We want to build a full-size walking humanoid for university labs and trade-show work. Customers want something with a person's proportions that walks, squats to take things off the floor and handles ordinary objects, so they can work on software instead of hardware. It should stand between 1.5 and 1.9 m, stay under 65 kg so two people can handle it, and walk through a doorway 2.0 m high and 0.8 m wide. Each hand has to carry 3 kg, and the middle of the palm should reach at least 550 mm from the shoulder. It works indoors on dry, level floors and has to see both what it grips and the floor ahead.

We need two hours of mixed use from a battery that comes out without tools. Keep every voltage below 60 V DC. One slap on a button on its back, or a radio stop, must take power off the joints while the computers stay on and keep logging. Every site has a floor hoist with two hooks, so the robot may hang from it when it's off, and it needs somewhere to hook in. I don't want cables hanging outside where they can snag.

We'll make about 50 a year. Made and bought parts together should stay under 40,000 euros a robot. We're a precision machining and assembly shop with a small crew. There's no money for moulds or casting tools, and shapes will still change after the first customers, so don't plan on anything that locks them in.

# The design

**What the brief asks of the joints**

I design for 55 kg, or 540 N, and a height of 1,700 mm. These cases set the drives:

- One-leg stance: the leg stands 151 mm off the centreline, so hip roll holds 540 N × 0.151 m = 82 N m.
- Standing on the toes of one foot: the sole ends 156 mm ahead of the ankle, so 540 N × 0.156 m = 84 N m.
- Deep squat on two legs: with the ankle at 39°, the knee is 368 × sin 39° = 232 mm ahead of it. Half the weight, over the ankle, gives 270 N × 0.232 m = 63 N m.
- Arm straight out with 3 kg: the load takes 3 × 9.81 × 0.65 = 19 N m. The arm and hand add about 18 N m.

**Layout and drives**

1. **26 body axes.** Each leg and each arm has six; waist and neck have one each. Each hand adds six small drives.

2. **We build our own joint modules.** At an assumed 1,500 euros each, 26 complete bought drives would cost 39,000 euros, nearly the whole budget. We buy reducers, frameless motors and bearings, and turn the housings ourselves. Strain wave gears leave the centre hollow for cables.

3. **Four module sizes.**

| Size | Diameter, mm | Rated / peak, N m | Used at |
|---|---|---|---|
| Large, 6 | 112 | 80 / 230; hip pitch 96 / 330 | hip pitch, hip roll, knee |
| Medium, 5 | 88 | 45 / 125; shoulder pitch 45 / 80 | hip yaw, waist, shoulder pitch |
| Shoulder, 2 | 72 | 37 / 80 | shoulder roll |
| Small, 13 | 62 | 18 to 22 / 52 to 54 | arms, ankles, neck |

   The large motor's 3.9 N m through 80 to 1 is 312 N m before losses, enough for the 230 N m peak. Its 4,800 rpm gives 360°/s. At shoulder roll a small module is too weak for 37 N m, and a medium one is 16 mm thicker.

4. **Hip pitch drives lie back to back.** Each is 80 mm long behind an output face 83 mm from the centre, so 6 mm remains between them. With the same gap, a module 10 mm longer would push the leg out by 10 mm and add 5.4 N m to hip roll, which already needs slightly more than its 80 N m rating.

**Legs**

5. **The knee drive sits high in the thigh.** It lies 258 mm below the hip. At the knee itself it would lie 435 mm below, with (435/258)² = 2.8 times the swing inertia. A rod between two 45 mm cranks turns the shin.

6. **The cranks lean 27° from the rod when the leg is straight.** The driver holds the rod below 9 kN. That gives 9 kN × 45 mm × sin 27° = 184 N m straight and 125 N m at 135°. The rod's 14 × 11 mm waist sees 58 MPa. Crank and rod would line up at -27°, so a nose on the thigh frame lands in the shin's fork at -18°.

7. **Two small drives in the calf share the ankle.** One small module on the pitch axis peaks at 52 N m, short of the 84 needed. Two rods on 30 mm cranks and a 36 mm heel arm give 2 × 52 × 36/30 = 125 N m in pitch. Driven against each other, they roll the foot.

8. **Hip roll, shoulder roll and elbow run in forks.** Hip pitch's 330 N m crosses the roll joint as a couple over 77 mm, or 4.3 kN. The output bearing takes part of it. The 35 × 47 × 7 mm idler takes an estimated 3.3 kN. Hip yaw and knee have two crossed roller bearings each.

**Arms and hands**

9. **The arm puts the palm 650 mm from the shoulder.** It is 606 mm to the hand flange and 44 mm further to mid-palm.

10. **Each finger has one screw actuator.** Its 190 N on a 5.7 mm lever gives 1.08 N m at the knuckle, and a crossed link curls the tip. Hanging 3 kg at the middle joints of four fingers needs 29 N × 45 mm / 4 = 0.33 N m each, against 0.68 rated.

**Frames and covers without tooling**

11. **Frames are milled.** Limbs, pelvis and hips are 7075-T6, where peak torques meet narrow sections. The torso frame, palm frames and most module housings are 6061-T6.

12. **Covers are sintered PA12.** There are 31 shapes. Moulds at an assumed 5,000 euros each would add 3,100 euros a robot in the first year and freeze the shapes. Sintering needs no draft, so most walls stay 2 to 2.5 mm with screw bosses built in.

13. **Parts repeat across the body.** Hip mounts, yokes and arm links serve both sides when turned half round. Of the metal parts, only thigh, shin and palm frames are made in hands.

**Power, cables and stopping**

14. **Thirteen lithium cells in series give 54.6 V when full.** The 10 Ah pack slides in from the back and is held by two thumb screws.

15. **One chain of power and CAN runs down each limb through the joint bores.** At the knee it passes beside the joint, under the covers. The hollow shafts have 13 mm bores in large and medium modules and 8 mm in the others. In the forks the cable passes the trunnion instead, with a 12 mm bore at the hip and 10 mm in the arm. Each cable ends in two small plugs that pass a bore in turn.

16. **The stop button and radio stop cut the main transistors' gate circuit.** The computers hang on a separate, unswitched rail.

17. **There are no brakes.** They would lengthen every module, and the hoist holds the robot when it is off. Two M8 lifting eyes stand on the shoulder deck.

**Making**

- Module housings, flanges and shafts: turned. Each gear housing gets its bearing seat and register in one clamping.
- Frames, yokes and links: milled from plate or block, then anodised.
- Knee studs and pins: 42CrMo4, turned, hardened and ground.
- Bulkhead, finger links and sole: cut by laser.
- Covers: sintered, then painted; palm shells and finger parts are tumbled.
- Visor and brow window: printed in smoked resin and polished.
- Bought: reducers, the smaller roller bearings, lip seals, heat pads and the large motor's winding, made to our drawings; motors, other bearings, finger actuators, computers, cameras and cells.

**Assembly and service**

1. Build each module from its output end: bearing, flange, reducer, motor, board, cap.
2. Bolt the waist drive to the pelvis bridge, then add hip mounts and ties.
3. Build the legs from the hip down, threading each cable before its joint closes. Set the ankle rods with the sole square.
4. Build the torso frame, shoulder drives, head and electronics, then fit the torso's covers and the battery.
5. Add the arms and hands, and zero the encoders on the hoist. Each limb's covers go on as it is built.

Covers come off with M3 screws. The output's encoder hub unscrews, so a module opens without breaking glued joints; only the liquid gasket at the reducer is renewed.

**Check against the brief**

- Height 1.5 to 1.9 m: met, 1.70 m.
- Doorway: met standing. With the arms 7° out, the width is 2 × (218 + 801 × sin 7° + 9) = 649 mm of 800. The model's walk holds them 12° out, which makes up to 787 mm, so the controller must draw them in at a doorway. Whether they then clear the thighs, and the walk sways less than the 75 mm left on each side, is to be tested.
- Mass under 65 kg: met on the 55 kg design figure. My estimate of the parts is about 1 kg higher; to be weighed.
- Reach: met, 650 mm against 550.
- Walking on dry, level floors: to be tested; hip roll's mean torque over a loaded step has to be worked out first.
- 3 kg a hand: to be tested. Forwards, shoulder pitch needs 37 N m against 45 rated. Straight out sideways, shoulder roll is exactly at its 37 N m rating, and a load centred beyond mid-palm exceeds it, so the controller must bend the elbow there.
- Picking up from the floor: to be tested. With 3 kg in each hand the knee needs 300 N × 0.232 m = 70 N m in the squat, against 80 rated, but balance is open.
- Sight: a depth camera looks out through the visor, and a second one looks down at the floor; to be tested.
- Two hours: narrowly missed on paper; to be tested. 46.8 V nominal × 10 Ah = 468 Wh, or 1.95 h at the 240 W mean. The pack must grow to 12 Ah, with 3 Ah cells four abreast: 46.8 V × 12 Ah / 240 W = 2.3 h. Those cells must still give 15 A each for the 60 A peak.
- Below 60 V: 54.6 V at full charge; peaks when the joints brake are to be tested. The power board needs a braking resistor that keeps the drive rail below 60 V, even after a stop.
- Battery without tools: met, by two thumb screws.
- Stop: met for cutting joint power, but without brakes the robot collapses unless it hangs. Each driver board must short its motor's windings when the power goes, so that the legs sink slowly; how slowly has to be tested on the hoist. It can still topple, and with an arm raised it reaches 1.33 + 0.80 = 2.13 m, so while anyone stands within 3 m of it, the hoist's hooks stay in its eyes on barely slack slings, whose jolt on the shoulder deck has to be worked out.
- Hoist: met, two eyes rated 140 kg each in a straight pull, for about 56 kg.
- No hanging cables: nearly met; short runs lie open at the hips and thumbs. Each hip yoke, hip link and thumb base needs a PA12 guard over its run; the room for it through the full hip roll and thumb swing has to be worked out. The cables' life at the waist's and hip yaw's 320° of twist is to be tested.
- No moulds or casting tools: met for our own parts, which are milled, turned, laser-cut, sintered or printed; the lip seals must be ordered turned, not moulded, and the heat pads cut without a die.
- 40,000 euros, 50 a year: not costed; a priced parts list and our shop hours have to be worked out before release. Own modules in four sizes, mould-free covers and shared left and right parts serve it.

Known weak spots:

- Standing on one leg takes hip roll 2 N m over its rating, or 10 N m with 3 kg in each hand, so it can't be held for long.
- Peak torques last a second at most. Repeated moves are held to 213 N m in large modules (247 at hip pitch) and 37 N m in small ones, which leaves 89 N m at the ankle. With 3 kg in each hand the toes would need 93 N m, so the gait must keep the weight within 148 mm ahead of the ankle.
- The hip idler works close to its static rating of about 4 kN; its true share of the 4.3 kN has to be calculated before release.
- Past 30° of ankle pitch, roll narrows to nothing.
- The power board takes its 60 A peak only briefly.

I haven't yet worked the new driver boards, the braking resistor, the 12 Ah pack and the cable guards into the model that follows. It can't be released until all four are in, the hip idler's load and the costs are worked out, and the slings are shown to catch a fall.

design.py (build123d, millimetres) builds the pieces and their assembly, and ends with product, the parts list, where each made piece names the folder of its shop programs. Part 1 of 5:

FILE: design.py
"""Full-size electric humanoid: 26 strain wave joints in four sizes, two six-drive hands, milled frames under sintered covers."""
import math
from bisect import bisect
from collections import defaultdict, namedtuple
from functools import cache
from itertools import accumulate

from build123d import *


# ---- Skeleton, standing straight: x to the robot's left, y backward
ANKLE_Z, KNEE_Z, HIP_YAW_Z, HIP_ROLL_Z, HIP_Z, WAIST_Z, SHOULDER_Z, NECK_Z, HEIGHT = 72, 440, 692, 834, 875, 970, 1328, 1425, 1700
HIP_X, LEG_X, SHOULDER_X, ARM_X = 83, 151, 123, 218
UPPER_ARM, ELBOW_DROP, FOREARM, WRIST_DROP, FLANGE_DROP = 168, 94, 169, 121, 54
HIP_OUT, HIP_DROP, YAW_DROP = LEG_X - HIP_X, HIP_Z - HIP_ROLL_Z, HIP_ROLL_Z - HIP_YAW_Z
THIGH, SHIN, SHOULDER_OUT = HIP_YAW_Z - KNEE_Z, KNEE_Z - ANKLE_Z, ARM_X - SHOULDER_X
WAIST_UP, SHOULDER_UP, NECK_UP = WAIST_Z - HIP_Z, SHOULDER_Z - WAIST_Z, NECK_Z - WAIST_Z
RANGES = {"waist": (-230, 90), "neck": (-70, 70), "hip pitch": (-180, 140), "hip roll": (-15, 130), "hip yaw": (-90, 230), "knee": (-15, 135),
          "ankle pitch": (-39, 39), "ankle roll": (-15, 15), "shoulder pitch": (-170, 160), "shoulder roll": (-22, 140), "arm yaw": (-150, 150),
          "elbow": (-131, 15), "forearm roll": (-150, 150), "wrist": (-45, 45), "thumb swing": (0, 90), "knuckle": (0, 90)}
POSE = {"waist": 4, "neck": -9, "left shoulder roll": 6, "right shoulder roll": 5, "left elbow": -8, "right elbow": -6, "left wrist": -10}
ARMS_CLEAR = {"left shoulder roll": 6, "right shoulder roll": 7}
LEFT, RIGHT = 1, -1
REACH = 650  # shoulder roll axis to the middle of the palm

# ---- Screws and fits. Cap screws are 12.9, button screws 10.9, and all that go into metal get thread locker.
# Where no fit is named, the seat of a bought bearing, bush or pin stands at its nominal size; it is finished to H7 or k5
PITCH = {2: 0.4, 3: 0.5, 4: 0.7, 5: 0.8, 6: 1, 8: 1.25}
CLEARANCE = {2: 2.4, 3: 3.4, 4: 4.5, 5: 5.5, 6: 6.6, 8: 8.4}
COUNTERBORE = {3: 6.4, 4: 7.6, 5: 9.5, 6: 11, 8: 15}
CAP_HEAD = {2: (3.8, 1.5), 3: (5.5, 2.5), 4: (7, 3), 5: (8.5, 4), 6: (10, 5)}  # ISO 4762: head, key
BUTTON_HEAD = {3: (5.7, 1.65, 2), 4: (7.6, 2.2, 2.5), 8: (14, 4.4, 5)}  # ISO 7380: head, height, key
THIN_NUT = {6: (10, 3), 8: (13, 4)}  # ISO 4035: flats, height
Circlip = namedtuple("Circlip", "groove thick band lug eye edge")
CIRCLIPS = {10: Circlip(9.6, 1, 1.8, 3.3, 1.5, 1.4), 16: Circlip(15.2, 1, 2.2, 3.7, 1.7, 1.8), 18: Circlip(17, 1.2, 2.4, 3.9, 2, 2)}  # DIN 471, by shaft
GROOVE_PLAY, END_PLAY, BUSH_WALL = 0.1, 0.2, 1
SLIP, BOND, TIGHT, LEAD_IN = 0.04, 0.06, 0.05, 0.3  # on the diameter: spigot play, glue gap, press; then the chamfer of seats
DOWEL_GRIP, DOWEL_SLIP = 0.02, 0.02  # a dowel's hole is reamed under size in the piece that keeps it, and over size in the piece that comes off
CAP_SLIP, BALL_BOND, BALL_FLOAT, IDLER_FLOAT = 0.12, 0.02, 0.2, 0.5  # play of a cap's spigots; a ball bearing's glue gap, and its end room on a rotor and on a trunnion
CLIP_T, CLIP_W, CLIP_ARM = 1.2, 10, 10  # cable clips: band, width, from the cable to the screw
WALL, SEAM, BOSS_D, BOSS_FLOOR, COVER_THREAD, FAR = 2, 0.2, 10, 2.5, 7, 500  # covers: wall, half a seam's gap, screw bosses

# ---- Joint modules; z runs from the output face back through the module
NOSE, RING, FLANGE_HEAD, ROLLER_W, ROLLER_SECTION, STEP, BALL_W, PILOT_H, SEAL_W = 1, 8, 3.5, 8, 8, 1.5, 4, 2, 2.2
BOARD_T, BOARD_LIFT, LUG_W, CAP_TOP, AIR_GAP, OVERHANG = 1.6, 3, 5, 1.2, 0.6, 2
ENCODER_GAP, MAGNET_T, HUB_LIP, GUARD_GAP, GUARD_H, GUARD_W = 1.3, 1, 0.5, 0.3, 4, 4.4  # each encoder ring faces its sensor, on its own side of the board
BOLTS, TIE_ANGLE, PORT_ANGLE, POST_ANGLE, LEAD_ANGLE, LEAD_SPREAD, PAD_SPREAD, SLOTS, POLES = 6, 90, 30, 70, 130, 33, 40, 18, 20
RING_BACK, TUBE_START, PORT_IN, PORT_R = NOSE + RING, 3, 3, 3.5
PLUG_SIDE, BRANCH_SIDE = -4, 14  # beside the middle of a port: the power socket, and a large board's fused outlet
CLAMP_PITCH, CLAMP_RELIEF, CLAMP_TRAVEL, HUB_PITCH, HUB_RELIEF = 0.75, 1.5, 0.5, 0.5, 1.1  # fine threads of the clamp ring and the encoder hub
CUP_SLIP, TUBE_TIGHT = 0.02, 0.03  # on the diameter: the flexspline's play on the flange, and the tube's press in it
DOWEL_ROOM = 0.2  # an output dowel's play in the cup disc, and at each end of its slot in the flexspline
DOWEL_POSITION = 0.02  # true position of the dowel holes between a yoke and its cheek, and between the bridge and a hip mount
NIP = 0.2  # the flange's seat is this much shorter than a roller bearing's inner ring, so that the cup disc clamps the ring
Bearing, Plug = namedtuple("Bearing", "name bore od width"), namedtuple("Plug", "width height length")
B6702, B6704, B6802, B6807 = Bearing("6702", 15, 21, BALL_W), Bearing("6704", 20, 27, BALL_W), Bearing("6802", 15, 24, 5), Bearing("6807", 35, 47, 7)
XT30, SLIM = Plug(10.2, 5.2, 9), Plug(6.6, 3.2, 5)  # keyed two-pole plugs, as far as they stand out of their sockets; both have 2 mm bullet contacts for 15 A, 30 at peak


class Module:
    """One size of joint module, and the stations along its axis that follow from its parts. With a core, only housing and flange are its own."""

    def __init__(self, core=None, **sizes):
        self.sizes, self.core = (core.sizes if core else dict(head=FLANGE_HEAD, rows=1, cup_holes=BOLTS, nose=RING_BACK, trunnion_top=CAP_TOP, trunnion_bore=10)) | sizes, core or self
        self.__dict__.update(self.sizes)
        self.journal, self.ball_seat, self.extra = self.ball.bore, self.ball.od + BALL_BOND, self.length - self.core.length
        self.roller_od = self.roller + 2 * ROLLER_SECTION
        self.flange, self.seal, self.inner_seal, self.clamp = self.roller + 6, self.roller + 12, self.tube + 3, self.register - 2
        self.roller_end = self.head + self.rows * ROLLER_W
        self.cup_start = self.roller_end + self.disc
        self.cup_end, self.boss_end = self.cup_start + self.cup, self.cup_start + self.boss_t
        self.spline_start, self.wave_start = self.cup_end - self.spline, self.cup_end - self.spline + 2
        self.front_ball = self.cup_end + STEP
        self.rotor_start = self.front_ball + BALL_W + STEP
        self.stack_start = self.rotor_start + OVERHANG
        self.rotor_end = self.stack_start + self.stack + OVERHANG
        self.rear_ball = self.rotor_end + 0.5
        self.case_end = self.stack_start + self.stack + self.coil + 1
        self.shield_end = max(self.rear_ball + BALL_W + 1, self.case_end + 2)
        self.board_z = self.shield_end + BOARD_LIFT
        self.board_top = self.board_z + BOARD_T
        self.shaft_end, self.tube_end = self.board_z - ENCODER_GAP, self.board_top + ENCODER_GAP + MAGNET_T
        self.room, self.board_hole = self.board + 2, self.tube + 3
        self.port_floor = self.shield_end + 4
        self.post_r = min(self.board - 5, self.motor - 7) / 2
        self.lead_r = (self.motor + self.gap) / 4 - 0.5


SMALL = Module(name="small", od=62, length=61.5, circle=56, screw=3, bolt=55, tie=45, spigot=50, back=56.5, roller=30, pilot=14, tube=10,
               out_circle=23, out_screw=4, out_seat=4, out_bolt=12, dowel=3, dowel_l=20, gear=17, teeth=43.2, register=50, disc=2, cup=11.5, spline=7,
               boss=28, boss_t=2, boss_bore=13, cup_circle=21, cup_screw=4, cup_bolt=12, motor=50, stack=8, coil=4, gap=35, rim=1.6,
               rotor=26, wire=1.4, ball=B6702, idler=B6802, board=45, ring=29, plug=SLIM, plug_r=21, port=16)
SHOULDER = Module(name="shoulder", od=72, length=66, circle=66, screw=3, bolt=60, tie=50, spigot=60, back=61.5, roller=40, pilot=14, tube=10,
                  out_circle=31, out_screw=5, out_seat=7, out_bolt=16, dowel=4, dowel_l=20, gear=20, teeth=50.8, register=60, disc=2, cup=14, spline=8,
                  boss=35, boss_t=2.5, boss_bore=16, cup_circle=26, cup_screw=5, cup_bolt=12, motor=60, stack=10, coil=4.5, gap=43, rim=1.8,
                  rotor=33, wire=1.6, ball=B6702, idler=B6802, board=55, ring=29, plug=SLIM, plug_r=24, port=16)
MEDIUM = Module(name="medium", od=88, length=72, circle=80, screw=4, bolt=65, tie=50, spigot=72, back=66.5, roller=50, pilot=20, tube=15,
                out_circle=40, out_screw=5, out_seat=7, out_bolt=16, dowel=5, dowel_l=24, gear=25, teeth=63.5, register=72, disc=3, cup=17, spline=9,
                boss=42, boss_t=3.5, boss_bore=20, cup_circle=32, cup_screw=5, cup_bolt=16, motor=70, stack=10, coil=5, gap=51, rim=2,
                rotor=40, wire=1.8, ball=B6704, board=66, ring=34, plug=XT30, plug_r=32.5, port=24)
LARGE = Module(name="large", od=112, length=80, circle=102, screw=5, bolt=70, tie=60, spigot=92, back=72, roller=70, pilot=24, tube=15,
               out_circle=58, out_screw=6, out_seat=5.5, out_bolt=16, dowel=6, dowel_l=24, gear=32, teeth=81.3, register=92, disc=3, cup=22, spline=11,
               boss=54, boss_t=4, boss_bore=26, cup_circle=42, cup_screw=6, cup_bolt=16, motor=85, stack=13, coil=5.5, gap=63, rim=2.2,
               rotor=51, wire=2, ball=B6704, idler=B6807, board=86, ring=34, plug=XT30, plug_r=38, port=38, cup_holes=10, trunnion_top=2, trunnion_bore=12)
KNEE = Module(LARGE, name="knee", length=89.5, back=81.5, bolt=80, head=5, rows=2, dowel_l=35)  # two roller bearings take the push rod's force
YAW = Module(MEDIUM, name="yaw", length=80, back=74.5, nose=17, rows=2, dowel_l=32)  # two roller bearings take the tilting moment of the whole leg
# The peaks last a second at most. In repeated moves the drivers hold the short cups of the four sizes to 37, 57, 96 and 213 N m (247 at 120 to 1).
RATINGS = {(SMALL, 100): (18, 52, 300), (SMALL, 120): (22, 54, 250), (SHOULDER, 100): (37, 80, 240), (MEDIUM, 80): (45, 125, 260),
           (LARGE, 80): (80, 230, 360), (LARGE, 120): (96, 330, 240)}  # by ratio: rated and peak N m, degrees a second
REDUCER_GRAMS = {SMALL: (58, 22, 40), SHOULDER: (90, 32, 62), MEDIUM: (150, 52, 110), LARGE: (300, 100, 215)}
FORKED = ("hip roll", "shoulder roll", "elbow")
SMALL_HALF, SHOULDER_HALF, LARGE_HALF = 31, 33, 40  # from a barrel's middle to its output face

# ---- Pelvis and hips, about the hip pitch axis
PELVIS_HALF, BEAM_AT, BEAM_T, BRIDGE_L, BRIDGE_W, BRIDGE_TOP, TIE_W = HIP_X - RING_BACK, 62, 10, 104, 68, 88, 36
MOUNT_SCREWS = [(BEAM_AT, -12), (BEAM_AT, 12), (18, BEAM_AT), (-18, BEAM_AT), (-BEAM_AT, 12), (-BEAM_AT, -12)]
MOUNT_DOWEL, TIE_DOWEL_L, TIE_DOWELS = 5, 12, [(BEAM_AT, 0), (-BEAM_AT, 0)]
BRIDGE_DOWEL_L, BRIDGE_DOWEL_SEAT, BRIDGE_DOWELS = 24, 17, [(s * 9, BEAM_AT) for s in (-1, 1)]  # a hardened pair in each end takes the torso's pitching moment
BRIDGE_ROOF, BRIDGE_POCKET = 17, (70, 50, 14)
IMU, IMU_PITCH, TIE_POCKET = (36, 24, 7), 28, (104, 30, 4)
HIP_BASE, HIP_BASE_H, HIP_CHEEK, HIP_CHEEK_R, HIP_CHEEK_SCREW = 11, 64, 12, 36, 15
HIP_DOWEL, HIP_DOWEL_L, HIP_DOWEL_AT = 6, 18, 26
HIP_CAP_SCREWS, HIP_CABLE = [(19, -12), (21, -28)], (25, 9)
COLLAR_D, COLLAR_TOP, COLLAR_LOW, COLLAR_WALL, SADDLE_T, SADDLE_TOP = 110, -58, -88, 4, 10, -26
HATCH, HATCH_Y, HATCH_Z, HATCH_SCREW, PLUG_WAY_H = (38, 15, 1.5), 52, -65.75, (15, -63), 12.5  # the covers over the hip yaw's plugs

# ---- Leg: thigh about the hip yaw output, shin about the knee, foot about the ankle
KNEE_DRIVE_Z, KNEE_DRIVE_X, THIGH_T, THIGH_TOP = -75, -13.5, 24, (54, 88)
THIGH_OUTLINE = [(0, -THIGH, 17), (31, -225, -20), (41, -168, -30), (0, KNEE_DRIVE_Z, 63), (40, -4, 4), (-40, -4, 4), (0, KNEE_DRIVE_Z, 63), (-94, -160, -60)]
KNEE_STOP, KNEE_LAND, KNEE_LAND_R, KNEE_RELIEF, KNEE_RELIEF_DEEP = RANGES["knee"][0] - 3, (-22, -14), 3, 24, 6  # the stop: its angle, its land on the shin from y to y, and the relief at each side
THIGH_POCKET = [(-19, -152, 9), (-16, -184, 8), (-7, -184, 8), (-6, -152, 9)]
THIGH_SCREWS = [(-44, -25), (44, -25), (8, -170)]
KNEE_CRANK, KNEE_LEAN, KNEE_CRANK_T, KNEE_PIN, KNEE_BUSH_L, KNEE_R, PIN_HEAD = 45, 27, 12, 18, 12, 17, 2
STUD, STUD_SHANK, STUD_SEAT, STUD_COLLAR, STUD_EYE, STUD_SCREW, STUD_GRIP = 16, 14, 4, 2, 14, 8, 7.5
PIVOT_ROOT, ROOT_CHAMFER = 0.7, 0.9  # where a hardened pivot meets its head, and the mouth of the hole that takes it
KNEE_ROD_L, KNEE_ROD_T, KNEE_ROD_W, KNEE_ROD_EYE = THIGH + KNEE_DRIVE_Z, KNEE_BUSH_L - BUSH_WALL, 14, 13.5
SHIN_HALF, KNEE_SLOT, ANKLE_SLOT, ANKLE_R, SHIN_WEB, SET_SCREW_L = 20, 36, 30, 12.5, 6, 6
CALF_DRIVES = {"upper": (1, 4, -75), "lower": (-1, -14, -145)}  # side of the crank, y, z
CALF_BACK, CALF_SCREW = CALF_DRIVES["upper"][1] + SMALL.od / 2, (12, -112)
SHIN_OUTLINE = [(0, 0, KNEE_R), (-20, -70, 20), (*CALF_DRIVES["lower"][1:], SMALL.od / 2), (-44, -205, -30), (0, -325, 14), (0, -SHIN, ANKLE_R), (0, -325, 14),
                (54, -210, -40), (CALF_BACK - 20, -150, 20), (*CALF_DRIVES["upper"][1:], SMALL.od / 2), (28, -36, -12)]
KNEE_RIB = [SHIN_OUTLINE[1], *SHIN_OUTLINE[-2:]]
SHIN_SCREWS, SHIN_BAR, SHIN_CABLE = (-224, -310), 14, (-2, -191)
ANKLE_CRANK, ANKLE_CRANK_T, ANKLE_BOSS, HEEL_ARM, HEEL_HALF, HEEL_T = 30, 7, 3.5, 36, 18, 16
ANKLE_PIN, ANKLE_BUSH_L, CROSS_D, CROSS_W, CROSS_L, BLOCK_T, BLOCK_HALF, BLOCK_DOWEL, BLOCK_DOWEL_L = 10, 9, 26, 20, 24, 12, 16, 4, 10
ANKLE_ROD, ANKLE_ROD_D = 8, 10  # thread and bar
ROD_END = dict(ball=15.9, width=12, eye=22, eye_w=7, reach=36, thread=16, neck=12.5, flats=14)
SOLE_T, FOOT_T, BLOCK_SCREW, BLOCK_TOE = 6, 10, 10, 8
FOOT_TOP = SOLE_T + FOOT_T - ANKLE_Z
FOOT_OUTLINE = [(-14, -126, 26), (14, -126, 26), (8, 42, 24), (-8, 42, 24)]
FOOT_SCREWS, BLOCK_Y = [(0, -135), (0, -85), (0, 56)], CROSS_L / 2 + 1 + BLOCK_T / 2

# ---- Torso, about the waist output
BASE_D, BASE_H, POST_X, POST_T, PLATE_T, SHELF_Z, DECK_Z, SIDE_HALF, DECK_HALF = 132, 36, 50, 10, 8, 180, 411, 48, 30
TORSO_HALF = SHOULDER_X - RING_BACK
POST_FOOT, POST_HEAD, SHELF_SCREWS, DECK_SCREWS, SHELF_BACK = 18, 34, (-42, -32, 32, 42), (-20, 20), 120
BULKHEAD_T, BULKHEAD_TOP, BULKHEAD_SCREWS, CHEST_SCREWS, SHELF_WAY = 4, 384, (238, 370), (198, 326), 98
PANEL_SCREWS, FLANK_SCREWS, EYE_X, EYE_Z, AERIAL_AT = [(0, 200), (0, 300), (0, 405)], [(0, 62), (0, 140)], 100, 424, (-113, -24, 429)
AERIAL_PAD, AERIAL_STUD = 7, 10.5
BATTERY, BATTERY_Y, BATTERY_WALL, BATTERY_LID, LATCH_X, LATCH_DROP = (164, 160, 118), -36, 3, 4, 60, 12
CONNECTOR, CONNECTOR_Z, PLUG, POWER_KEY = (44, 16, 12), 243, (21, 9), (62, 96, 12)
GUIDE_D, GUIDE_L, GUIDES, GROMMET, GROMMET_AT = 12, 24, [(-54, 217), (54, 217)], 12, (-4, 362)
BOXES = {"Vision computer": (0, 292, 116, 90, 36), "Motion computer": (0, 212, 86, 56, 22), "Converter": (42, 362, 70, 36, 16), "Radio": (-42, 362, 46, 32, 10)}  # x, z, w, h, t
BOX_FOOT, BOX_EAR = 4, 4
POWER_BOARD, POWER_HOLES, POWER_LIFT = (84, 96), (74, 86), 6
POWER_PLUGS = {"plus": (-7, -41), "minus": (7, -41), "left leg": (-12, 36), "right leg": (12, 36), "waist": (0, 22), "left arm": (-31, 22), "right arm": (31, 22),
               "neck": (31, 4), "converter": (-31, 4), "bus": (26, -38), "stop button": (35, -12), "radio": (35, -26)}
FAN, FAN_T, FAN_PITCH, FAN_X, FAN_UP = 50, 10, 40, 25.5, 13
HEAD_FOOT, MAST_HALF, NECK_DOWEL_L = 18, 8, 8
STOP_AT, STOP_HOLE = (0, 96, 368), 16.2
CAMERA, CAMERA_PITCH, CAMERA_STAND, CAMERA_Z, EAR_SCREWS = (90, 25, 25), 45, 65, 185, (152, 178)
CAMERA_SLOT, STANDOFF_STUD, STANDOFF_THREAD = (90, 16), 5, 8
FLOOR_CAMERA, FLOOR_CAMERA_AT, FLOOR_CAMERA_DIP, FLOOR_CAMERA_PITCH, FLOOR_CAMERA_EAR = (44, 10, 8), (0, -113, 126.5), 40, 54, 2

# ---- Arm
YOKE_HUB, YOKE_BAR, YOKE_R, YOKE_IN, YOKE_OUT, YOKE_SCREW, SHOULDER_CAP_SCREW = 14, 24, 19, 39, 45, 5.5, 11
YOKE_DOWEL, YOKE_DOWEL_L, YOKE_DOWEL_AT, YOKE_COUNTERBORE = 5, 12, 14, 11.5
STRUT_HALF, ROOT_R, RIB_T, FOOT_R, FOOT_H, ARM_SCREWS, WRIST_SCREWS = 9, 10.5, 13, 31.5, 12, (-62, -94), (-46,)
ARM_FLARE = (-86, 60, -26)  # the upper arm's strut widens into a saddle under the shoulder module: from, radius, to
ELBOW_TOP, ELBOW_FLAT, ELBOW_SCREW, ELBOW_STRUT = 12, 25, 9, (16, 26.5)
CHEEK_T, CHEEK_R, FORK_HALF, FORK_PAD, FORK_SCREW, FOREARM_SCREW = 8, 17, 17, -60, 7, (20.5, -140)
IDLER = SMALL.length + NOSE - SMALL_HALF  # from a small barrel's middle to its idler bearing
FORK_OUTLINE = [(SMALL_HALF + CHEEK_T, 0), (SMALL_HALF, 0), (SMALL_HALF, -48, 20), (16.5, -96, 20), (16.5, SMALL.out_seat - FOREARM, 3.1), (-16.5, SMALL.out_seat - FOREARM, 3.1), (-16.5, -96, 20),
                (-22, -68, 20), (-22, -54), (-IDLER, -54), (-IDLER, -70), (-24, -98, 20), (-24, -FOREARM), (24, -FOREARM), (24, -98, 20), (SMALL_HALF + CHEEK_T, -50, 20)]
FORK_WEB, FORK_WEB_OUTLINE = 2, [(-26, -54), (SMALL_HALF, -54, 12), (SMALL_HALF, -40), (34, -40), (33, -56), (20, -98), (20, -120), (16.5, -120), (16.5, -108, 8), (-16.5, -108, 8),
                                 (-16.5, -120), (-20, -120), (-20, -98), (-26, -70)]
FLANGE_T, FLANGE_D, FLANGE_CIRCLE, FLANGE_PILOT, FLANGE_DOWEL, FLANGE_DOWEL_L = 9, 40, 31.5, 20, 4, 10
BRACKET_HALF, WRIST_CAP_SCREWS = 26, [(-17, -34), (17, -34)]

# ---- Hand, about the wrist flange; a finger about its knuckle, curling toward -x
FINGERS = {"index": (-30, -105), "middle": (-10, -108), "ring": (10, -106), "little": (30, -103)}
FINGER_W, FINGER_T, PROXIMAL, DISTAL, THUMB_TIP, TONGUE, ROOT_W, PLAY = 18, 17, 45, 42, 44, 9, 12, 0.3
LEVER, ANCHOR, TIP_LEVER, ACTUATOR_L, ACTUATOR_D, LINK_T, LINK_SLOT = (5.7, 5.7), (-5, 5), (5, 5), 46, 12, 2, 3.2
KNUCKLE_PIN, LINK_PIN, KNURL = 3, 2.5, 2.5
CARRIER_WEB, CARRIER_SCREWS, PALM_T, PALM_END = (-9, -4), (20, 34), 4, -92
HUB, HUB_AT, THUMB_LEAD = (42, 20, 22), (8, -28), 3
THUMB_AT, THUMB_LEAN, THUMB_OUT, THUMB_DOWN, THUMB_HUB = (-32, -18), 16, 37, 76, 6
SERVO_D, SERVO_END, SERVO_HORN, SERVO_SCREWS, SERVO_SEAT, SERVO_THREAD = 16, -27, -32, [(0, -4), (0, 4)], 5.8, 5
THUMB_COLLAR, THUMB_BUSH_L = 23, 12
THUMB_TOP, THUMB_LOW, THUMB_NOTCH = SERVO_END + THUMB_BUSH_L - BUSH_WALL, SERVO_HORN - THUMB_HUB - 3, (23, 11)  # the notch in the palm: width above and below

# ---- Skins. Rows: station, x from and to, y from and to, fullness in front and behind (2 an ellipse, 8 nearly square)
PELVIS_SKIN = [(-73.5, -76, 76, -76, 93, 3.2, 8), (-40, -78, 78, -78, 93, 3.2, 8), (40, -78, 78, -78, 93, 3.2, 8), (73.5, -76, 76, -76, 93, 3.2, 8)]
THIGH_SKIN = [(-277, -59, 59, -61, 40, 4.5, 8), (-247, -60, 60, -66, 46, 4.5, 8), (-192, -62, 61, -64, 52, 4, 8), (-155, -66, 63, -65, 61, 4, 7), (-128, -68, 77, -68, 68, 4, 6),
              (-95, -70, 80, -70, 70, 5, 6), (-60, -70, 80, -70, 70, 5, 6), (-14, -67, 77, -67, 67, 4, 5), (22, -62, 62, -59, 59, 3, 3), (52, -59, 59, -58, 58, 2.4, 2.4)]
SHIN_SKIN = [(-332, -28, 28, -30, 21, 3, 5), (-290, -27, 27, -30, 21, 3, 5), (-250, -31, 31, -34, 32, 3, 4), (-205, -44, 44, -46, 46, 3.5, 5), (-170, -51, 51, -54, 50, 5, 6),
             (-110, -52, 52, -56, 52, 4.5, 7), (-75, -52, 52, -55, 51, 3.5, 7), (-50, -51, 51, -53, 42, 3, 7), (-28, -48, 48, -51, 22, 3, 4), (-6, -42, 42, -47, 10, 3, 3)]
FOOT_SKIN = [(-158, -45, 45, -30, 30, 4, 4), (-120, -45, 45, -33, 33, 4, 4), (-80, -44, 44, -46, 46, 3, 3), (-42, -42, 42, -66, 66, 3, 3), (10, -40, 40, -56, 56, 3, 3), (72, -37, 37, -40, 40, 4, 4)]
SHOULDER_SKIN = [(13, -53, 53, -38, 38, 3.2, 3.2), (48, -54, 54, -37, 37, 3.2, 3.2), (75, -59, 59, -43, 43, 3, 3), (139, -59, 59, -43, 43, 3, 3)]
UPPER_ARM_SKIN = [(-167.5, -34, 34, -34, 34, 2.8, 2.8), (-110, -35, 35, -35, 35, 3.5, 3.5), (-55, -36, 36, -35, 35, 5, 5), (-25, -37, 37, -35, 35, 7, 7), (0, -38, 38, -35, 35, 7, 7)]
ELBOW_SKIN = [(-80, -29, 29, -25, 25, 5, 5), (-55, -30, 30, -26.5, 26.5, 5, 5), (-30, -31.5, 31.5, -30, 30, 3.5, 3.5), (-0.5, -34, 34, -34, 34, 2.8, 2.8)]
FOREARM_SKIN = [(-166, -38, 38, -38, 38, 2.2, 2.2), (-145, -34, 34, -33, 33, 2.4, 2.4), (-115, -30, 30, -29, 29, 2.6, 2.6), (-90, -36, 36, -30, 30, 3, 3), (-60, -45, 45, -32, 32, 3, 3),
                (-25, -48, 48, -36, 36, 3.5, 3.5), (37, -48, 48, -37, 37, 3.5, 3.5)]
WRIST_SKIN = [(-156, -35, 35, -35, 36, 7, 7), (-100, -34, 34, -35, 36, 6, 6), (-75, -33.5, 33.5, -34, 34, 3, 3), (-55, -36, 36, -36, 36, 2.2, 2.2), (-35, -40, 40, -40, 40, 2.1, 2.1), (-7, -37, 37, -37, 37, 2.1, 2.1)]
PALM_SKIN = [(-95, -18, 18, -44, 44, 8, 8), (-60, -19, 20, -45, 45, 7, 7), (-30, -20, 22, -45, 45, 6, 6), (-12, -24, 24, -46, 45, 5, 5), (-0.5, -27, 29, -48, 45, 4, 4)]
HEAD_SKIN = [(67, -44, 44, -68, 46, 3, 2.4), (82, -55, 55, -72, 50, 3, 2.4), (100, -63, 63, -75, 60, 3, 2.4), (125, -70, 70, -78, 88, 3, 2.4), (155, -76, 76, -80, 104, 3, 2.4),
             (205, -80, 80, -80, 112, 3, 2.4), (235, -79, 79, -76, 108, 3, 2.4), (HEIGHT - NECK_Z, -74, 74, -70, 100, 3, 2.4)]
# Torso rows: station, half width and y of the front, half width, y where the side starts and ends, half width and y of the back
TORSO_SKIN = [(33, 48, -78, 80, -46, 44, 48, 76), (48, 54, -92, 91, -56, 50, 54, 84), (105, 60, -113, 103, -70, 56, 68, 108), (165, 66, -127, 129, -78, 64, 94, 130),
              (225, 70, -133, 133, -77, 66, 100, 135), (262, 70, -135, 134, -75, 66, 100, 135), (320, 70, -127, 134, -71, 66, 98, 132), (380, 68, -114, 134, -66, 60, 85, 112),
              (408, 64, -98, 133, -58, 54, 70, 92), (422, 58, -78, 128, -46, 44, 60, 72), (428, 50, -58, 116, -34, 34, 50, 56)]
TORSO_WALL, TORSO_CORNER, PANEL_HALF, FLANK_TOP, FLANK_FRONT = 2.5, 22, 46, 152, (-46, -72)
CHEST_LOW, CHEST_LEAN, BELLY_LEAN = 189, 45, 30
BACK_LOW = 229
BELLY_OUTLINE = [(-150, 20), (150, 20), (150, CHEST_LOW), (115, CHEST_LOW, 10), (84, 262, 25), (-84, 262, 25), (-115, CHEST_LOW, 10), (-150, CHEST_LOW)]
UPPER_GRILLE, LOWER_GRILLE, GRILLE_PITCH, GRILLE_SLOT = (305, 112, 6), (217, 102, 5), 8.5, 5.5  # z, width, slots
GRILLE_RIM, GRILLE_SUNK = 2, 1
SENSOR_SLOT, CHEST_VENT, SIDE_VENTS, BELLY_SCREW = (42, 5.6), (118, 262, 11, 108), (-36, 196, 5), 58  # the chest vent: x, z, width, height
FACE_HALF, FACE_FLARE = [(43, 85, 10), (72, 152, 80), (86, 216, 9)], (-85, 45, 30)  # y of this outline, depth behind it, angle of its sides
BROW_HALF, BROW_FLARE = [(89, -100, 11), (58, -40, 42), (192, 100)], ((0, 45, 223), 45, 100)  # the point that it spreads from, its slope, and how far out this outline lies
HEAD_WALL, EAR_D, EAR_X, NECK_D, NECK_TOP, NECK_POST, NECK_BASE = 3.6, 58, 82, 84, 78, 46, 88
WINDOW_LEDGE, CHIN_FLOOR, NECK_RIM = 5, 76, (-34, 72)  # the land round the neck: from y, at z
SHOULDER_R, ELBOW_R, ELBOW_GAP, HIP_CAP_H, WRIST_CAP_H = 39, 38, 0.7, 14, 7
FOREARM_OPENING = [(-31.5, 50), (-31.5, -46, 20), (-24, -72, 30), (0, -102, 7), (24, -72, 30), (31.5, -46, 20), (31.5, 50)]
KNEE_OPENING, KNEE_NOTCH = 53, (56, -247)
DRUM_D, DRUM_X, DRUM_R, PIVOT_BOSS_D, PIVOT_BOSS_X = 116, {-1: -73, 1: 83}, 2.5, 26, 62  # the round bosses over the knee's drive and over its pivot
KNEE_HOLLOW = [(-80, -258), (-80, -292), (100, -292), (100, -109), (42, -109), (0, -152), (0, -232), (-20, -258)]
THIGH_PROFILE = [(-90, 58), (-90, -247), (0, -284, 40), (90, -227), (90, 58)]
ROD_OPENING = [(14, -345), (14, -203, 14), (60, -185), (60, -345)]
FOOT_RIM = [(-31, 0), (-31, -6), (10, -26, 60), (47, -39, 5), (52, 0)]  # the side walls end in a land round the ankle
CALF_CUT = [(-26, 10), (-26, -16, 8), (-2, -22, 8), (70, -92), (70, 10)]


# ======== Sketches and features
X, Y, Z = Vector(1, 0, 0), Vector(0, 1, 0), Vector(0, 0, 1)
CUT, KEEP = Mode.SUBTRACT, Mode.INTERSECT


def polar(r, angle):
    return r * math.cos(math.radians(angle)), r * math.sin(math.radians(angle))


def circle_of(d, count=BOLTS, start=0):
    return [polar(d / 2, start + k * 360 / count) for k in range(count)]


def corners_of(w, h):
    return [(i * w / 2, j * h / 2) for i in (-1, 1) for j in (-1, 1)]


def disc(d, *centres):
    with BuildSketch() as sketch:
        with Locations(*(centres or [(0, 0)])):
            Circle(d / 2)
    return sketch.sketch


def oblong(w, h, r=0, *centres, angle=0):
    with BuildSketch() as sketch:
        with Locations(*(centres or [(0, 0)])):
            if 2 * r >= min(w, h):
                SlotOverall(max(w, h), min(w, h), rotation=angle + 90 * (h > w))
            elif r:
                RectangleRounded(w, h, r, rotation=angle)
            else:
                Rectangle(w, h, rotation=angle)
    return sketch.sketch


def hexagon(flats):
    with BuildSketch() as sketch:
        RegularPolygon(flats / 2, 6, major_radius=False)
    return sketch.sketch


def outline(corners):
    """A polygon; a third number rounds that corner."""
    points = [c[:2] for c in corners]
    turn = sum(a[0] * b[1] - a[1] * b[0] for a, b in zip(points, points[1:] + points[:1]))
    with BuildSketch() as sketch:
        Polygon(*(points if turn > 0 else points[::-1]), align=None)
        for u, v, r in (c for c in corners if len(c) > 2):
            fillet(sketch.vertices().sort_by_distance((u, v, 0))[0], r)
    return sketch.sketch


def belt(wheels):
    """The outline of a belt laid anticlockwise round circles (u, v, r); a negative r is a hollow, 0 a corner."""
    runs = []
    for (u, v, r), (p, q, s) in zip(wheels, wheels[1:] + wheels[:1]):
        way = math.atan2(q - v, p - u) - math.asin((s - r) / math.hypot(p - u, q - v))
        out = Vector(math.sin(way), -math.cos(way))
        runs.append((Vector(u, v) + out * r, Vector(p, q) + out * s))
    with BuildSketch() as sketch:
        with BuildLine():
            for (a, b), (c, _) in zip(runs, runs[1:] + runs[:1]):
                Line(a, b)
                if (c - b).length > 1e-6:
                    TangentArc(b, c, tangent=b - a)
        make_face()
    return sketch.sketch


def pad(axis, start, end, sketch, mode=Mode.ADD):
    """Extrudes a sketch between two stations of an axis. It is drawn in (y, z) for x, (x, z) for y and (x, y) for z."""
    plane, way = {"x": (Plane.YZ.offset(start), X), "y": (Plane.XZ.offset(-start), Y), "z": (Plane.XY.offset(start), Z)}[axis]
    return extrude(plane * sketch, amount=end - start, dir=way, mode=mode)


def pocket(axis, start, end, sketch):
    pad(axis, start, end, sketch, CUT)


def turn(*corners, mode=Mode.ADD):
    """Revolves a profile of (diameter, z) about z; a third number chamfers that corner."""
    spots, points = [Vector(c[0] / 2, c[1]) for c in corners], []
    for k, corner in enumerate(corners):
        beside = (spots[k - 1], spots[(k + 1) % len(spots)])
        points += [spots[k] + (p - spots[k]).normalized() * corner[2] for p in beside] if len(corner) > 2 else [spots[k]]
    revolve(Plane.XZ * outline([(p.X, p.Y) for p in points]), Axis.Z, mode=mode)


def rods(spots, way, d, start, end):
    return [Solid.make_cylinder(d / 2, end - start, Plane(Vector(spot) + way * start, z_dir=way)) for spot in spots]


def drill(spots, way, d, depth, start=0):
    add(rods(spots, way, d, start, depth), mode=CUT)


def tap(spots, way, size, depth):
    """Blind threads, with the core hole three pitches deeper."""
    drill(spots, way, size, depth)
    drill(spots, way, round(size - PITCH[size], 1), depth + 3 * PITCH[size])


def counterbore(spots, way, size, seat, depth):
    """Screw holes from the mating face outward; the heads bear at seat."""
    drill(spots, way, CLEARANCE[size], seat)
    if depth > seat:
        drill(spots, way, COUNTERBORE[size], depth, seat)


def lead_in(spot, way, d, size=LEAD_IN):
    add(Solid.make_cone(d / 2 + size, d / 2, size, Plane(spot, z_dir=way)), mode=CUT)


def on(plane, points, z=0):
    return [plane.from_local_coords((u, v, z)) for u, v in points]


def dowel_spots(m):
    """The two dowels of an output stand at different radii, so that a link fits one way only."""
    return [polar(m.cup_circle / 2 + k, PORT_ANGLE + 180 * k) for k in (0, 1)]


def output_seat(plane, m, depth, extra=0):
    """Where a link meets a module's output: pilot bore, which passes the cable, bolt circle and dowel holes."""
    drill([plane.origin], -plane.z_dir, m.pilot, depth)
    lead_in(plane.origin, -plane.z_dir, m.pilot)
    counterbore(on(plane, circle_of(m.out_circle)), -plane.z_dir, m.out_screw, m.out_seat + extra, depth)
    drill(on(plane, dowel_spots(m)), -plane.z_dir, m.dowel + DOWEL_SLIP, depth)


def ring_seat(plane, m):
    """Where a link holds a module by its nose."""
    drill([plane.origin], plane.z_dir, m.spigot, RING_BACK, NOSE)
    lead_in(plane.offset(RING_BACK).origin, -plane.z_dir, m.spigot)
    drill(on(plane, circle_of(m.circle)), plane.z_dir, m.screw, RING_BACK, NOSE)


def foot_seat(plane, m):
    """Where a link holds a module by its cap: recess, threads and room for the tie screws."""
    drill([plane.origin], plane.z_dir, m.spigot, m.length + 0.5, m.back)
    lead_in(plane.offset(m.back).origin, plane.z_dir, m.spigot)
    tap(on(plane, circle_of(m.circle), m.back), plane.z_dir, m.screw, RING + 0.5)
    drill(on(plane, circle_of(m.circle, 2, TIE_ANGLE), m.back), plane.z_dir, m.screw + 7, m.screw + 0.5)


def ports(m):
    """The two notches through which a module's plugs go in from the side."""
    return oblong(m.od, m.port, PORT_R, *circle_of(2 * (m.plug_r - PORT_IN) + m.od, 2, PORT_ANGLE), angle=PORT_ANGLE)


def open_foot(plane, depth):
    """The seat of a small module's cap, with notches for its plugs and a hole over its hollow shaft."""
    foot_seat(plane, SMALL)
    drill([plane.origin], plane.z_dir, SMALL.pilot, SMALL.back + depth, SMALL.back)
    extrude(plane.offset(SMALL.back) * ports(SMALL), amount=depth, dir=plane.z_dir, mode=CUT)


def idler_seat(at, way, m, depth):
    drill([at], way, m.idler.od + BALL_BOND, m.idler.width)
    lead_in(at, way, m.idler.od + BALL_BOND)
    drill([at], way, m.idler.od - 3, depth)


def dowel_seats(spots, way, d, depth, fit=-DOWEL_GRIP):
    """Blind holes for dowels, drilled deeper than they are reamed."""
    drill(spots, way, d + fit, depth)
    drill(spots, way, d - 0.2, depth + 2)


def seat(origin, inward, port):
    """A module's plane: its output face, the way into it, and the way that one cable port looks."""
    return Plane(origin, x_dir=port.rotate(Axis((0, 0, 0), inward), -PORT_ANGLE), z_dir=inward)


# ======== Skins
def eased(rows):
    """Rows at even steps, on curves that pass through the given ones and never overshoot them."""
    steps = [math.hypot(b[0] - a[0], max(abs(v - u) for u, v in zip(a[1:], b[1:]))) for a, b in zip(rows, rows[1:])]
    rates = [[(v - u) / h for u, v in zip(a, b)] for a, b, h in zip(rows, rows[1:], steps)]
    slopes = [rates[0], *([2 * p * q / (p + q) if p * q > 0 else 0 for p, q in zip(a, b)] for a, b in zip(rates, rates[1:])), rates[-1]]
    run, count, out = [0, *accumulate(steps)], min(max(round(sum(steps) / 12), 14), 30), []
    for s in (run[-1] * i / (count - 1) for i in range(count)):
        k = min(bisect(run, s), len(steps)) - 1
        t, h = (s - run[k]) / steps[k], steps[k]
        out.append([(1 + 2 * t) * (1 - t) ** 2 * a + t * (1 - t) ** 2 * h * p + t * t * (3 - 2 * t) * b + t * t * (t - 1) * h * q
                    for a, b, p, q in zip(rows[k], rows[k + 1], slopes[k], slopes[k + 1])])
    return out


def oval(z, x0, x1, y0, y1, front, back, seam):
    """One section of a skin, starting at the quarter where its covers part."""
    points = []
    for k in range(32):
        u, v = polar(1, 90 * seam + k * 360 / 32)
        power = back if v > 0 else front
        reach = (abs(u) ** power + abs(v) ** power) ** (-1 / power)
        points.append(Vector((x0 + x1 + (x1 - x0) * u * reach) / 2, (y0 + y1 + (y1 - y0) * v * reach) / 2, z))
    return Wire([Edge.make_spline(points, periodic=True, parameters=list(range(33)))])


def closing(row, depth, how):
    """Rows that close an end over depth: a "dome", a barrel about "x" or "y", or "flat" with a round edge."""
    z, x0, x1, y0, y1, *full = row
    out = []
    for f in (0.15, 0.3, 0.45, 0.6, 0.72, 0.83, 0.92, 0.98, 1):
        dx, dy, edge = (x1 - x0) / 2 * (1 - f), (y1 - y0) / 2 * (1 - f), abs(depth) * (1 - f)
        dx, dy = {"dome": (dx, dy), "x": (dx / 5, dy), "y": (dx, 0), "flat": (edge, edge)}[how]
        out.append((z + depth * (1 - math.sqrt(1 - f * f)), x0 + dx, x1 - dx, y0 + dy, y1 - dy, *full))
    return out


def inset(rows, wall, signs):
    """The rows of the room behind a wall."""
    out = []
    for k, row in enumerate(rows):
        a, b = rows[max(k - 1, 0)], rows[min(k + 1, len(rows) - 1)]
        out.append((row[0], *(row[i] + s * wall * math.hypot(1, (b[i] - a[i]) / (b[0] - a[0])) for i, s in enumerate(signs, 1))))
    return out


def skin(rows, wall=0, low=None, high=None, seam=0, plane=Plane.XY):
    """A smooth solid lofted through rows, or with a wall the room inside it. low, high: (depth, how) closes that end."""
    rows = inset(rows, wall, (1, -1, 1, -1, 0, 0))
    for way, end in ((1, low), (-1, high)):
        first, *rest = rows[::way]
        first = (first[0] + way * (wall if end else -bool(wall)), *first[1:])
        rows = ((closing(first, way * (end[0] - wall), end[1]) if end else [first]) + rest)[::way]
    return Solid.make_loft([plane * oval(*row, seam) for row in eased(rows)])


def keep(x=(-FAR, FAR), y=(-FAR, FAR), z=(-FAR, FAR)):
    add(Solid.make_box(x[1] - x[0], y[1] - y[0], z[1] - z[0], Plane((x[0], y[0], z[0]))), mode=KEEP)


def hollow(room, spots, way, reach=100):
    """Takes the room out of a cover, leaving counterbored M3 bosses that stand on the frame at the spots."""
    add(room.cut(*rods(spots, way, BOSS_D, 0, reach)), mode=CUT)
    counterbore(spots, way, 3, BOSS_FLOOR, reach)


# ======== Where the modules and the cover screws sit on their links
HIP_SEAT, WAIST_SEAT = seat((0, 0, 0), -X, Z), seat((0, 0, 0), Z, Y)
HIP_ROLL_SEAT, HIP_YAW_SEAT = seat((0, -LARGE_HALF, 0), Y, Z), seat((0, 0, 0), Z, Y)
SHOULDER_SEAT, BARREL_SEAT = seat((0, 0, 0), -X, Y), seat((0, -SMALL_HALF, 0), Y, Z)
ARM_YAW_SEAT, ELBOW_SEAT, FOREARM_SEAT = seat((0, 0, 0), Z, X), seat((SMALL_HALF, 0, 0), -X, Z), seat((0, 0, 0), -Z, -X)
NECK_SEAT, CRANK_SEAT = seat((0, 0, 0), Z, X), seat((0, 0, 0), -Z, X)
THIGH_SEAT, SHOULDER_ROLL_SEAT = seat((0, 0, 0), Z, X), seat((0, -SHOULDER_HALF, 0), Y, Z)
KNEE_LEVER = polar(KNEE_CRANK, 90 + KNEE_LEAN)
THIGH_IN, THIGH_OUT = KNEE_DRIVE_X + NOSE, KNEE_DRIVE_X + NOSE + THIGH_T
KNEE_IN, KNEE_OUT = THIGH_IN - BUSH_WALL, THIGH_OUT + BUSH_WALL  # the inner faces of the shin's fork
ANKLE_LOCK = ((CROSS_W / 2 + 1 + SHIN_HALF) / 2, 0, -SHIN)  # where a set screw keeps the pin from turning
FLOOR_CAMERA_SEAT = Plane(FLOOR_CAMERA_AT, X, (-Y).rotate(Axis.X, FLOOR_CAMERA_DIP))
FLOOR_CAMERA_SPOTS = [(s * FLOOR_CAMERA_PITCH / 2, 0, FLOOR_CAMERA_EAR - FLOOR_CAMERA[2]) for s in (-1, 1)]
HATCH_SPOTS = [(s * HATCH_SCREW[0], -HATCH_Y, HATCH_SCREW[1]) for s in (-1, 1)]
RING_OUT, RING_IN = SMALL_HALF - NOSE, SMALL_HALF - RING_BACK
SIDE_X, BULKHEAD_Y = TORSO_HALF + RING / 2, -SIDE_HALF - BULKHEAD_T
PELVIS_SPOTS = [(x, -BRIDGE_W / 2, BRIDGE_TOP - 8) for x in (-42, 0, 42)]
HIP_CAP_SPOTS = [(x, -LARGE_HALF - HIP_CHEEK, z) for x, z in HIP_CAP_SCREWS]
SHIN_SPOTS = [(0, -SHIN_BAR, z) for z in SHIN_SCREWS]
CALF_SPOTS = [(0, SHIN_BAR, z) for z in SHIN_SCREWS] + [(s * CALF_SCREW[0], CALF_BACK, CALF_SCREW[1]) for s in (-1, 1)]
FOOT_SPOTS = [(x, y, FOOT_TOP) for x, y in FOOT_SCREWS]
SHOULDER_SPOTS = [(42, -YOKE_OUT, s * SHOULDER_CAP_SCREW) for s in (-1, 1)]
ARM_SPOTS = [(0, -RING_OUT, z) for z in ARM_SCREWS]
ELBOW_SPOTS = [(x, -ELBOW_FLAT, -ELBOW_TOP + 5) for x in (-ELBOW_SCREW, ELBOW_SCREW)]
FOREARM_SPOTS = [(s * FOREARM_SCREW[0], -FORK_HALF, FOREARM_SCREW[1]) for s in (-1, 1)]
WRIST_SPOTS = [(0, -RING_OUT, -WRIST_DROP - z) for z in WRIST_SCREWS]
WRIST_CAP_SPOTS = [(x, -SMALL_HALF - CHEEK_T, z) for x, z in WRIST_CAP_SCREWS]
PALM_SPOTS = [(CARRIER_WEB[0] - PALM_T, y, -42) for y in (0, 20)]
CARRIER_SPOTS = [(CARRIER_WEB[0], 0, z) for z in CARRIER_SCREWS]
HUB_SPOTS = [(CARRIER_WEB[0], HUB_AT[0] + s * (HUB[0] / 2 - BOX_EAR), HUB_AT[1]) for s in (-1, 1)]
NECK_SPOTS = [(0, -FOOT_R, SMALL.back + 14)]
CHEST_SPOTS = [(s * SIDE_X, BULKHEAD_Y, z) for s in (-1, 1) for z in CHEST_SCREWS]
BELLY_SPOTS = [(s * BELLY_SCREW, BULKHEAD_Y, LOWER_GRILLE[0] + k * 2 * GRILLE_PITCH) for s in (-1, 1) for k in (-1, 1)]
BACK_SPOTS = [(s * SIDE_X, SIDE_HALF, z) for s in (-1, 1) for z in BULKHEAD_SCREWS]
PANEL_SPOTS = [(TORSO_HALF + RING, y, z) for y, z in PANEL_SCREWS]
FLANK_SPOTS = [(POST_X + POST_T / 2, y, z) for y, z in FLANK_SCREWS]
EAR_SPOTS = [(CAMERA[0] / 2, FOOT_R - RING / 2, z) for z in EAR_SCREWS]
FAN_SPOTS = [(s * FAN_X + k * FAN_PITCH / 2, -BOXES["Vision computer"][-1], FAN_UP + k * FAN_PITCH / 2) for s in (-1, 1) for k in (-1, 1)]


def shifted(plane, *by):
    return Plane(plane.origin + Vector(*by), x_dir=plane.x_dir, z_dir=plane.z_dir)


def flipped(spots, x=1, y=1):
    return [(x * u, y * v, w) for u, v, w in spots]


class Clip(namedtuple("Clip", "size plane")):
    """A cable clip on a face: the cable runs along the plane's y over its origin, and the screw stands on its x."""

    def on(self, side):
        return Clip(self.size, Plane(*flipped([self.plane.origin, self.plane.x_dir, self.plane.z_dir], x=side)))

    def screw(self):
        return self.plane.from_local_coords((CLIP_ARM, 0, 0))

    def run(self, *stations):
        """Points of the cable, so far before and behind the clip."""
        return on(self.plane, [(0, v) for v in stations], self.size / 2 + CLIP_T)


HIP_CLIP = Clip(5.5, Plane((45, LARGE_HALF + HIP_CHEEK, -16), X.rotate(Axis.Y, -42), Y))
THIGH_CLIP, SHIN_CLIP = Clip(4, Plane((THIGH_OUT, -6, -200), -Y, X)), Clip(4, Plane((SHIN_HALF, -12, -40), -Y, X))
SHOULDER_CLIP, FOREARM_CLIP = Clip(4, Plane((66, YOKE_OUT, 0), Z, Y)), Clip(4, Plane((-16.5, FORK_HALF, -70), -X, Y))
TORSO_CLIP = Clip(4, Plane((TORSO_HALF, 29, 250), Y, -X))


def clip_thread(clip, through=0):
    (drill if through else tap)([clip.screw()], -clip.plane.z_dir, 4, through or COVER_THREAD)


def cover_threads(spots):
    """M3 threads for a front cover, and opposite them for the rear one."""
    tap(spots, Y, 3, COVER_THREAD)
    tap(flipped(spots, y=-1), -Y, 3, COVER_THREAD)


def cup_spots(m):
    """The flexspline's screws; the dowels take the other two places of their circle."""
    return [spot for k, spot in enumerate(circle_of(m.cup_circle, m.cup_holes, PORT_ANGLE)) if k % (m.cup_holes // 2)]


def lead_spots(m):
    return [polar(m.lead_r, LEAD_ANGLE + k * LEAD_SPREAD) for k in (-1, 0, 1)]


def post_spots(m):
    return circle_of(2 * m.post_r, 2, POST_ANGLE)


def box_spots(name):
    x, z, w, h, _ = BOXES[name]
    return [(x + s * (w / 2 - BOX_EAR), z + s * (h / 2 - BOX_EAR)) for s in (-1, 1)]


# ======== Joint module: made pieces
def stack_holes(m, tie):
    """Six holes for the screws that mount the module, two for those that tie it together."""
    pocket("z", 0, m.length, disc(m.screw + 0.3, *circle_of(m.circle)))
    pocket("z", 0, m.length, disc(tie, *circle_of(m.circle, 2, TIE_ANGLE)))


def make_gear_housing(m):
    floor, mouth, end, relief = m.roller_end - CLAMP_TRAVEL, m.spline_start - CLAMP_TRAVEL, m.spline_start + STEP, m.clamp + 0.2
    with BuildPart() as housing:
        turn((m.seal, NOSE, LEAD_IN), (m.spigot - SLIP, NOSE, 0.5), (m.spigot - SLIP, m.nose), (m.od, m.nose, LEAD_IN), (m.od, end, LEAD_IN), (m.register, end, LEAD_IN),
             (m.register, mouth), (m.clamp, mouth), (m.clamp, floor + CLAMP_RELIEF), (relief, floor + CLAMP_RELIEF), (relief, floor),
             (m.roller_od, floor, LEAD_IN), (m.roller_od, m.head), (m.seal, m.head))
        stack_holes(m, m.screw)
    return housing.part

def make_clamp_ring(m):
    """Screws into the gear housing against the roller bearing's outer ring; a peg spanner takes it by four notches."""
    bore, lip, top = m.teeth + 1.8, m.roller_end + STEP, m.spline_start - CLAMP_TRAVEL
    with BuildPart() as ring:
        turn((m.seal, m.roller_end), (m.clamp, m.roller_end, 0.5), (m.clamp, top, 0.5), (bore, top), (bore, lip), (m.seal, lip))
        for angle in (0, 90):
            pocket("z", top - STEP, top, oblong(m.od, 5, angle=angle))
    return ring.part


def make_output_flange(m):
    """Its bearing seat and the spigot that centres the flexspline are turned in one clamping."""
    end, top, stop, spigot = m.roller_end - NIP, m.cup_start + PILOT_H, TUBE_START + m.extra, m.boss_bore - CUP_SLIP
    with BuildPart() as flange:
        turn((m.tube - 2, -PILOT_H, 1), (m.pilot - SLIP, -PILOT_H, 0.5), (m.pilot - SLIP, 0), (m.flange, 0, LEAD_IN), (m.flange, m.head, LEAD_IN), (m.roller, m.head),
             (m.roller, end, LEAD_IN), (spigot, end), (spigot, top, LEAD_IN), (m.tube, top, LEAD_IN), (m.tube, stop), (m.tube - 2, stop))
        pocket("z", 0, end, disc(m.out_screw, *circle_of(m.out_circle)))
        pocket("z", 0, end, disc(m.cup_screw, *cup_spots(m)))
        pocket("z", 0, end, disc(m.dowel - DOWEL_GRIP, *dowel_spots(m)))
    return flange.part


def cup_holes(m, dowel_holes):
    pocket("z", 0, m.cup_end, disc(CLEARANCE[m.cup_screw], *cup_spots(m)))
    pocket("z", 0, m.cup_end, dowel_holes)


def make_cup_disc(m):
    with BuildPart() as plate:
        turn((m.boss_bore, m.roller_end, LEAD_IN), (m.flange, m.roller_end), (m.flange, m.cup_start, LEAD_IN), (m.boss_bore, m.cup_start))
        cup_holes(m, disc(m.dowel + DOWEL_ROOM, *dowel_spots(m)))
    return plate.part


def make_output_tube(m):
    outside, relief, shoulder = m.tube + TUBE_TIGHT, m.tube - 1.4 * HUB_PITCH, m.board_z - HUB_RELIEF
    with BuildPart() as tube:
        turn((m.tube - 2, TUBE_START), (outside, TUBE_START, LEAD_IN), (outside, shoulder), (relief, shoulder), (relief, m.board_z), (m.tube, m.board_z),
             (m.tube, m.tube_end, LEAD_IN), (m.tube - 2, m.tube_end))
    return tube.part


def make_encoder_hub(m):
    """Carries the output's encoder ring and screws on the tube up to its lip, so that board and motor can come off."""
    lip, neck, relief = BOARD_T + ENCODER_GAP + MAGNET_T, m.board_hole - 0.6, m.tube + 0.2
    top, seat_at = lip + HUB_LIP, lip - MAGNET_T - LEAD_IN
    with BuildPart() as hub:
        turn((m.tube, 0), (neck, 0), (neck, seat_at), (m.journal, seat_at, LEAD_IN), (m.journal, lip), (m.journal + 1.5, lip), (m.journal + 1.5, top),
             (m.tube - 2, top, LEAD_IN), (m.tube - 2, lip), (relief, lip), (relief, lip - HUB_RELIEF), (m.tube, lip - HUB_RELIEF))
    return hub.part


def make_motor_case(m):
    start, wall, floor, hub = m.cup_end - STEP, m.cup_end + 0.5, m.stack_start - m.coil - 1, m.front_ball + BALL_W
    shoulder = m.motor - 2 * m.rim + 1
    with BuildPart() as case:
        turn((m.ball.od - 3, wall), (m.register, wall), (m.register, start, LEAD_IN), (m.od, start, LEAD_IN), (m.od, m.case_end, LEAD_IN), (m.motor + BOND, m.case_end, LEAD_IN),
             (m.motor + BOND, m.stack_start), (shoulder, m.stack_start), (shoulder, hub), (m.ball_seat, hub, LEAD_IN), (m.ball_seat, m.front_ball), (m.ball.od - 3, m.front_ball))
        turn((m.ball.od + 6, floor), (shoulder, floor), (shoulder, hub), (m.ball.od + 6, hub), mode=CUT)  # trough for the end windings
        stack_holes(m, m.screw + 0.3)
    return case.part


def make_rotor_shaft(m):
    bore, collar, start, end = m.tube + 1, m.journal + 1.6, m.front_ball + BALL_W, m.shaft_end
    with BuildPart() as shaft:
        turn((bore, m.wave_start), (m.journal - 1 + TIGHT, m.wave_start, LEAD_IN), (m.journal - 1 + TIGHT, m.cup_end), (m.journal, m.cup_end), (m.journal, start), (collar, start),
             (collar, start + 0.5), (m.rotor + 3, start + 0.5), (m.rotor + 3, m.rotor_start), (m.rotor - BOND, m.rotor_start), (m.rotor - BOND, m.rotor_end, LEAD_IN),
             (collar, m.rotor_end), (collar, m.rear_ball), (m.journal, m.rear_ball), (m.journal, end, 0.2), (m.inner_seal, end, 0.2), (m.inner_seal, end - SEAL_W), (bore, end - SEAL_W))
    return shaft.part


def make_end_shield(m):
    lip, hub, stand, floor = m.case_end - 0.9, m.ball.od + 6, 2 * m.post_r - 5, m.rear_ball + BALL_W + BALL_FLOAT
    with BuildPart() as shield:
        turn((m.ball_seat, m.rear_ball, LEAD_IN), (hub, m.rear_ball), (hub, m.case_end), (m.motor - 3, m.case_end), (m.motor - 3, lip), (m.motor, lip, LEAD_IN), (m.motor, m.case_end),
             (m.od, m.case_end, LEAD_IN), (m.od, m.shield_end, LEAD_IN), (m.room - CAP_SLIP, m.shield_end), (m.room - CAP_SLIP, m.board_z, LEAD_IN), (stand, m.board_z), (stand, m.shield_end),
             (m.ball.od - 3, m.shield_end), (m.ball.od - 3, floor), (m.ball_seat, floor))
        pocket("z", m.shield_end, m.board_z, disc(m.od) - oblong(FAR, LUG_W) - oblong(FAR, LUG_W, angle=POST_ANGLE))  # the board lies on four lugs, clear of all its pads
        stack_holes(m, m.screw + 0.3)
        pocket("z", lip, m.board_z, disc(m.wire + 1, *lead_spots(m)))
        pocket("z", lip, m.board_z, disc(2, *post_spots(m)))
    return shield.part


def make_rear_cap(m, trunnion=False):
    ceiling, bore, top = m.length - CAP_TOP, m.journal, [(m.journal, m.length, LEAD_IN)]
    if trunnion:
        ceiling, bore, shoulder, tip = m.length - m.trunnion_top, m.trunnion_bore, m.length + NOSE - IDLER_FLOAT, m.length + NOSE + m.idler.width
        top = [(m.idler.bore + 2.5, m.length), (m.idler.bore + 2.5, shoulder), (m.idler.bore, shoulder), (m.idler.bore, tip, LEAD_IN), (bore, tip, 1)]
    with BuildPart() as cap:
        turn((m.room, m.shield_end, LEAD_IN), (m.od, m.shield_end, LEAD_IN), (m.od, m.back, LEAD_IN), (m.spigot - CAP_SLIP, m.back), (m.spigot - CAP_SLIP, m.length, 0.5), *top,
             (bore, ceiling, 1 if trunnion else LEAD_IN), (m.room, ceiling))
        stack_holes(m, m.screw + 0.3)
        pocket("z", m.port_floor, m.length, ports(m))
    return cap.part


def make_trunnion_cap(m):
    return make_rear_cap(m, trunnion=True)


def guard_outline(m):
    return oblong(2 * m.post_r + GUARD_W, GUARD_W, GUARD_W / 2, angle=POST_ANGLE)


def make_cable_guard(m):
    """Roofs the turning encoder ring and its hub where the cable comes in by the trunnion."""
    roof = m.tube_end + HUB_LIP + GUARD_GAP - m.board_top
    with BuildPart() as guard:
        pad("z", 0, GUARD_H, guard_outline(m))
        pad("z", roof, GUARD_H, disc(m.ring + 0.4))
        pocket("z", 0, roof, disc(m.ring + 1.6))
        pocket("z", 0, GUARD_H, disc(CLEARANCE[2], *post_spots(m)))
    return guard.part


def make_driver_board(m):
    with BuildPart() as board:
        pad("z", 0, BOARD_T, disc(m.board))
        pocket("z", 0, BOARD_T, disc(m.board_hole))
        pocket("z", 0, BOARD_T, disc(2.2, *post_spots(m)))
        pocket("z", 0, BOARD_T, disc(m.wire + 0.2, *lead_spots(m)))
    return board.part


# ======== Joint module: bought pieces
def race(bore, width, split):
    return [(bore, 0, LEAD_IN), (split, 0), (split, width / 4), (split + width / 2, width / 2), (split, 3 * width / 4), (split, width), (bore, width, LEAD_IN)]


def make_roller_inner_ring(m):
    with BuildPart() as ring:
        turn(*race(m.roller, ROLLER_W, m.roller + ROLLER_SECTION - 1))
    return ring.part


def make_roller_outer_ring(m):
    with BuildPart() as ring:
        turn(*race(m.roller_od, ROLLER_W, m.roller + ROLLER_SECTION - 0.9))
    return ring.part


def make_lip_seal(bore, outside):  # as fitted; free, the lip is 0.6 smaller and the rim 0.4 larger across
    third = (outside - bore) / 3
    with BuildPart() as seal:
        turn((bore, 1.2), (bore + third, 0), (outside, 0), (outside, SEAL_W), (outside - third, SEAL_W), (outside - third, 1), (bore + third, 1), (bore, 1.8))
    return seal.part


def heat_pad_span(m):
    return max(m.ring + 1.4, 2 * m.lead_r - 24), min(m.board, 2 * m.lead_r + 5)
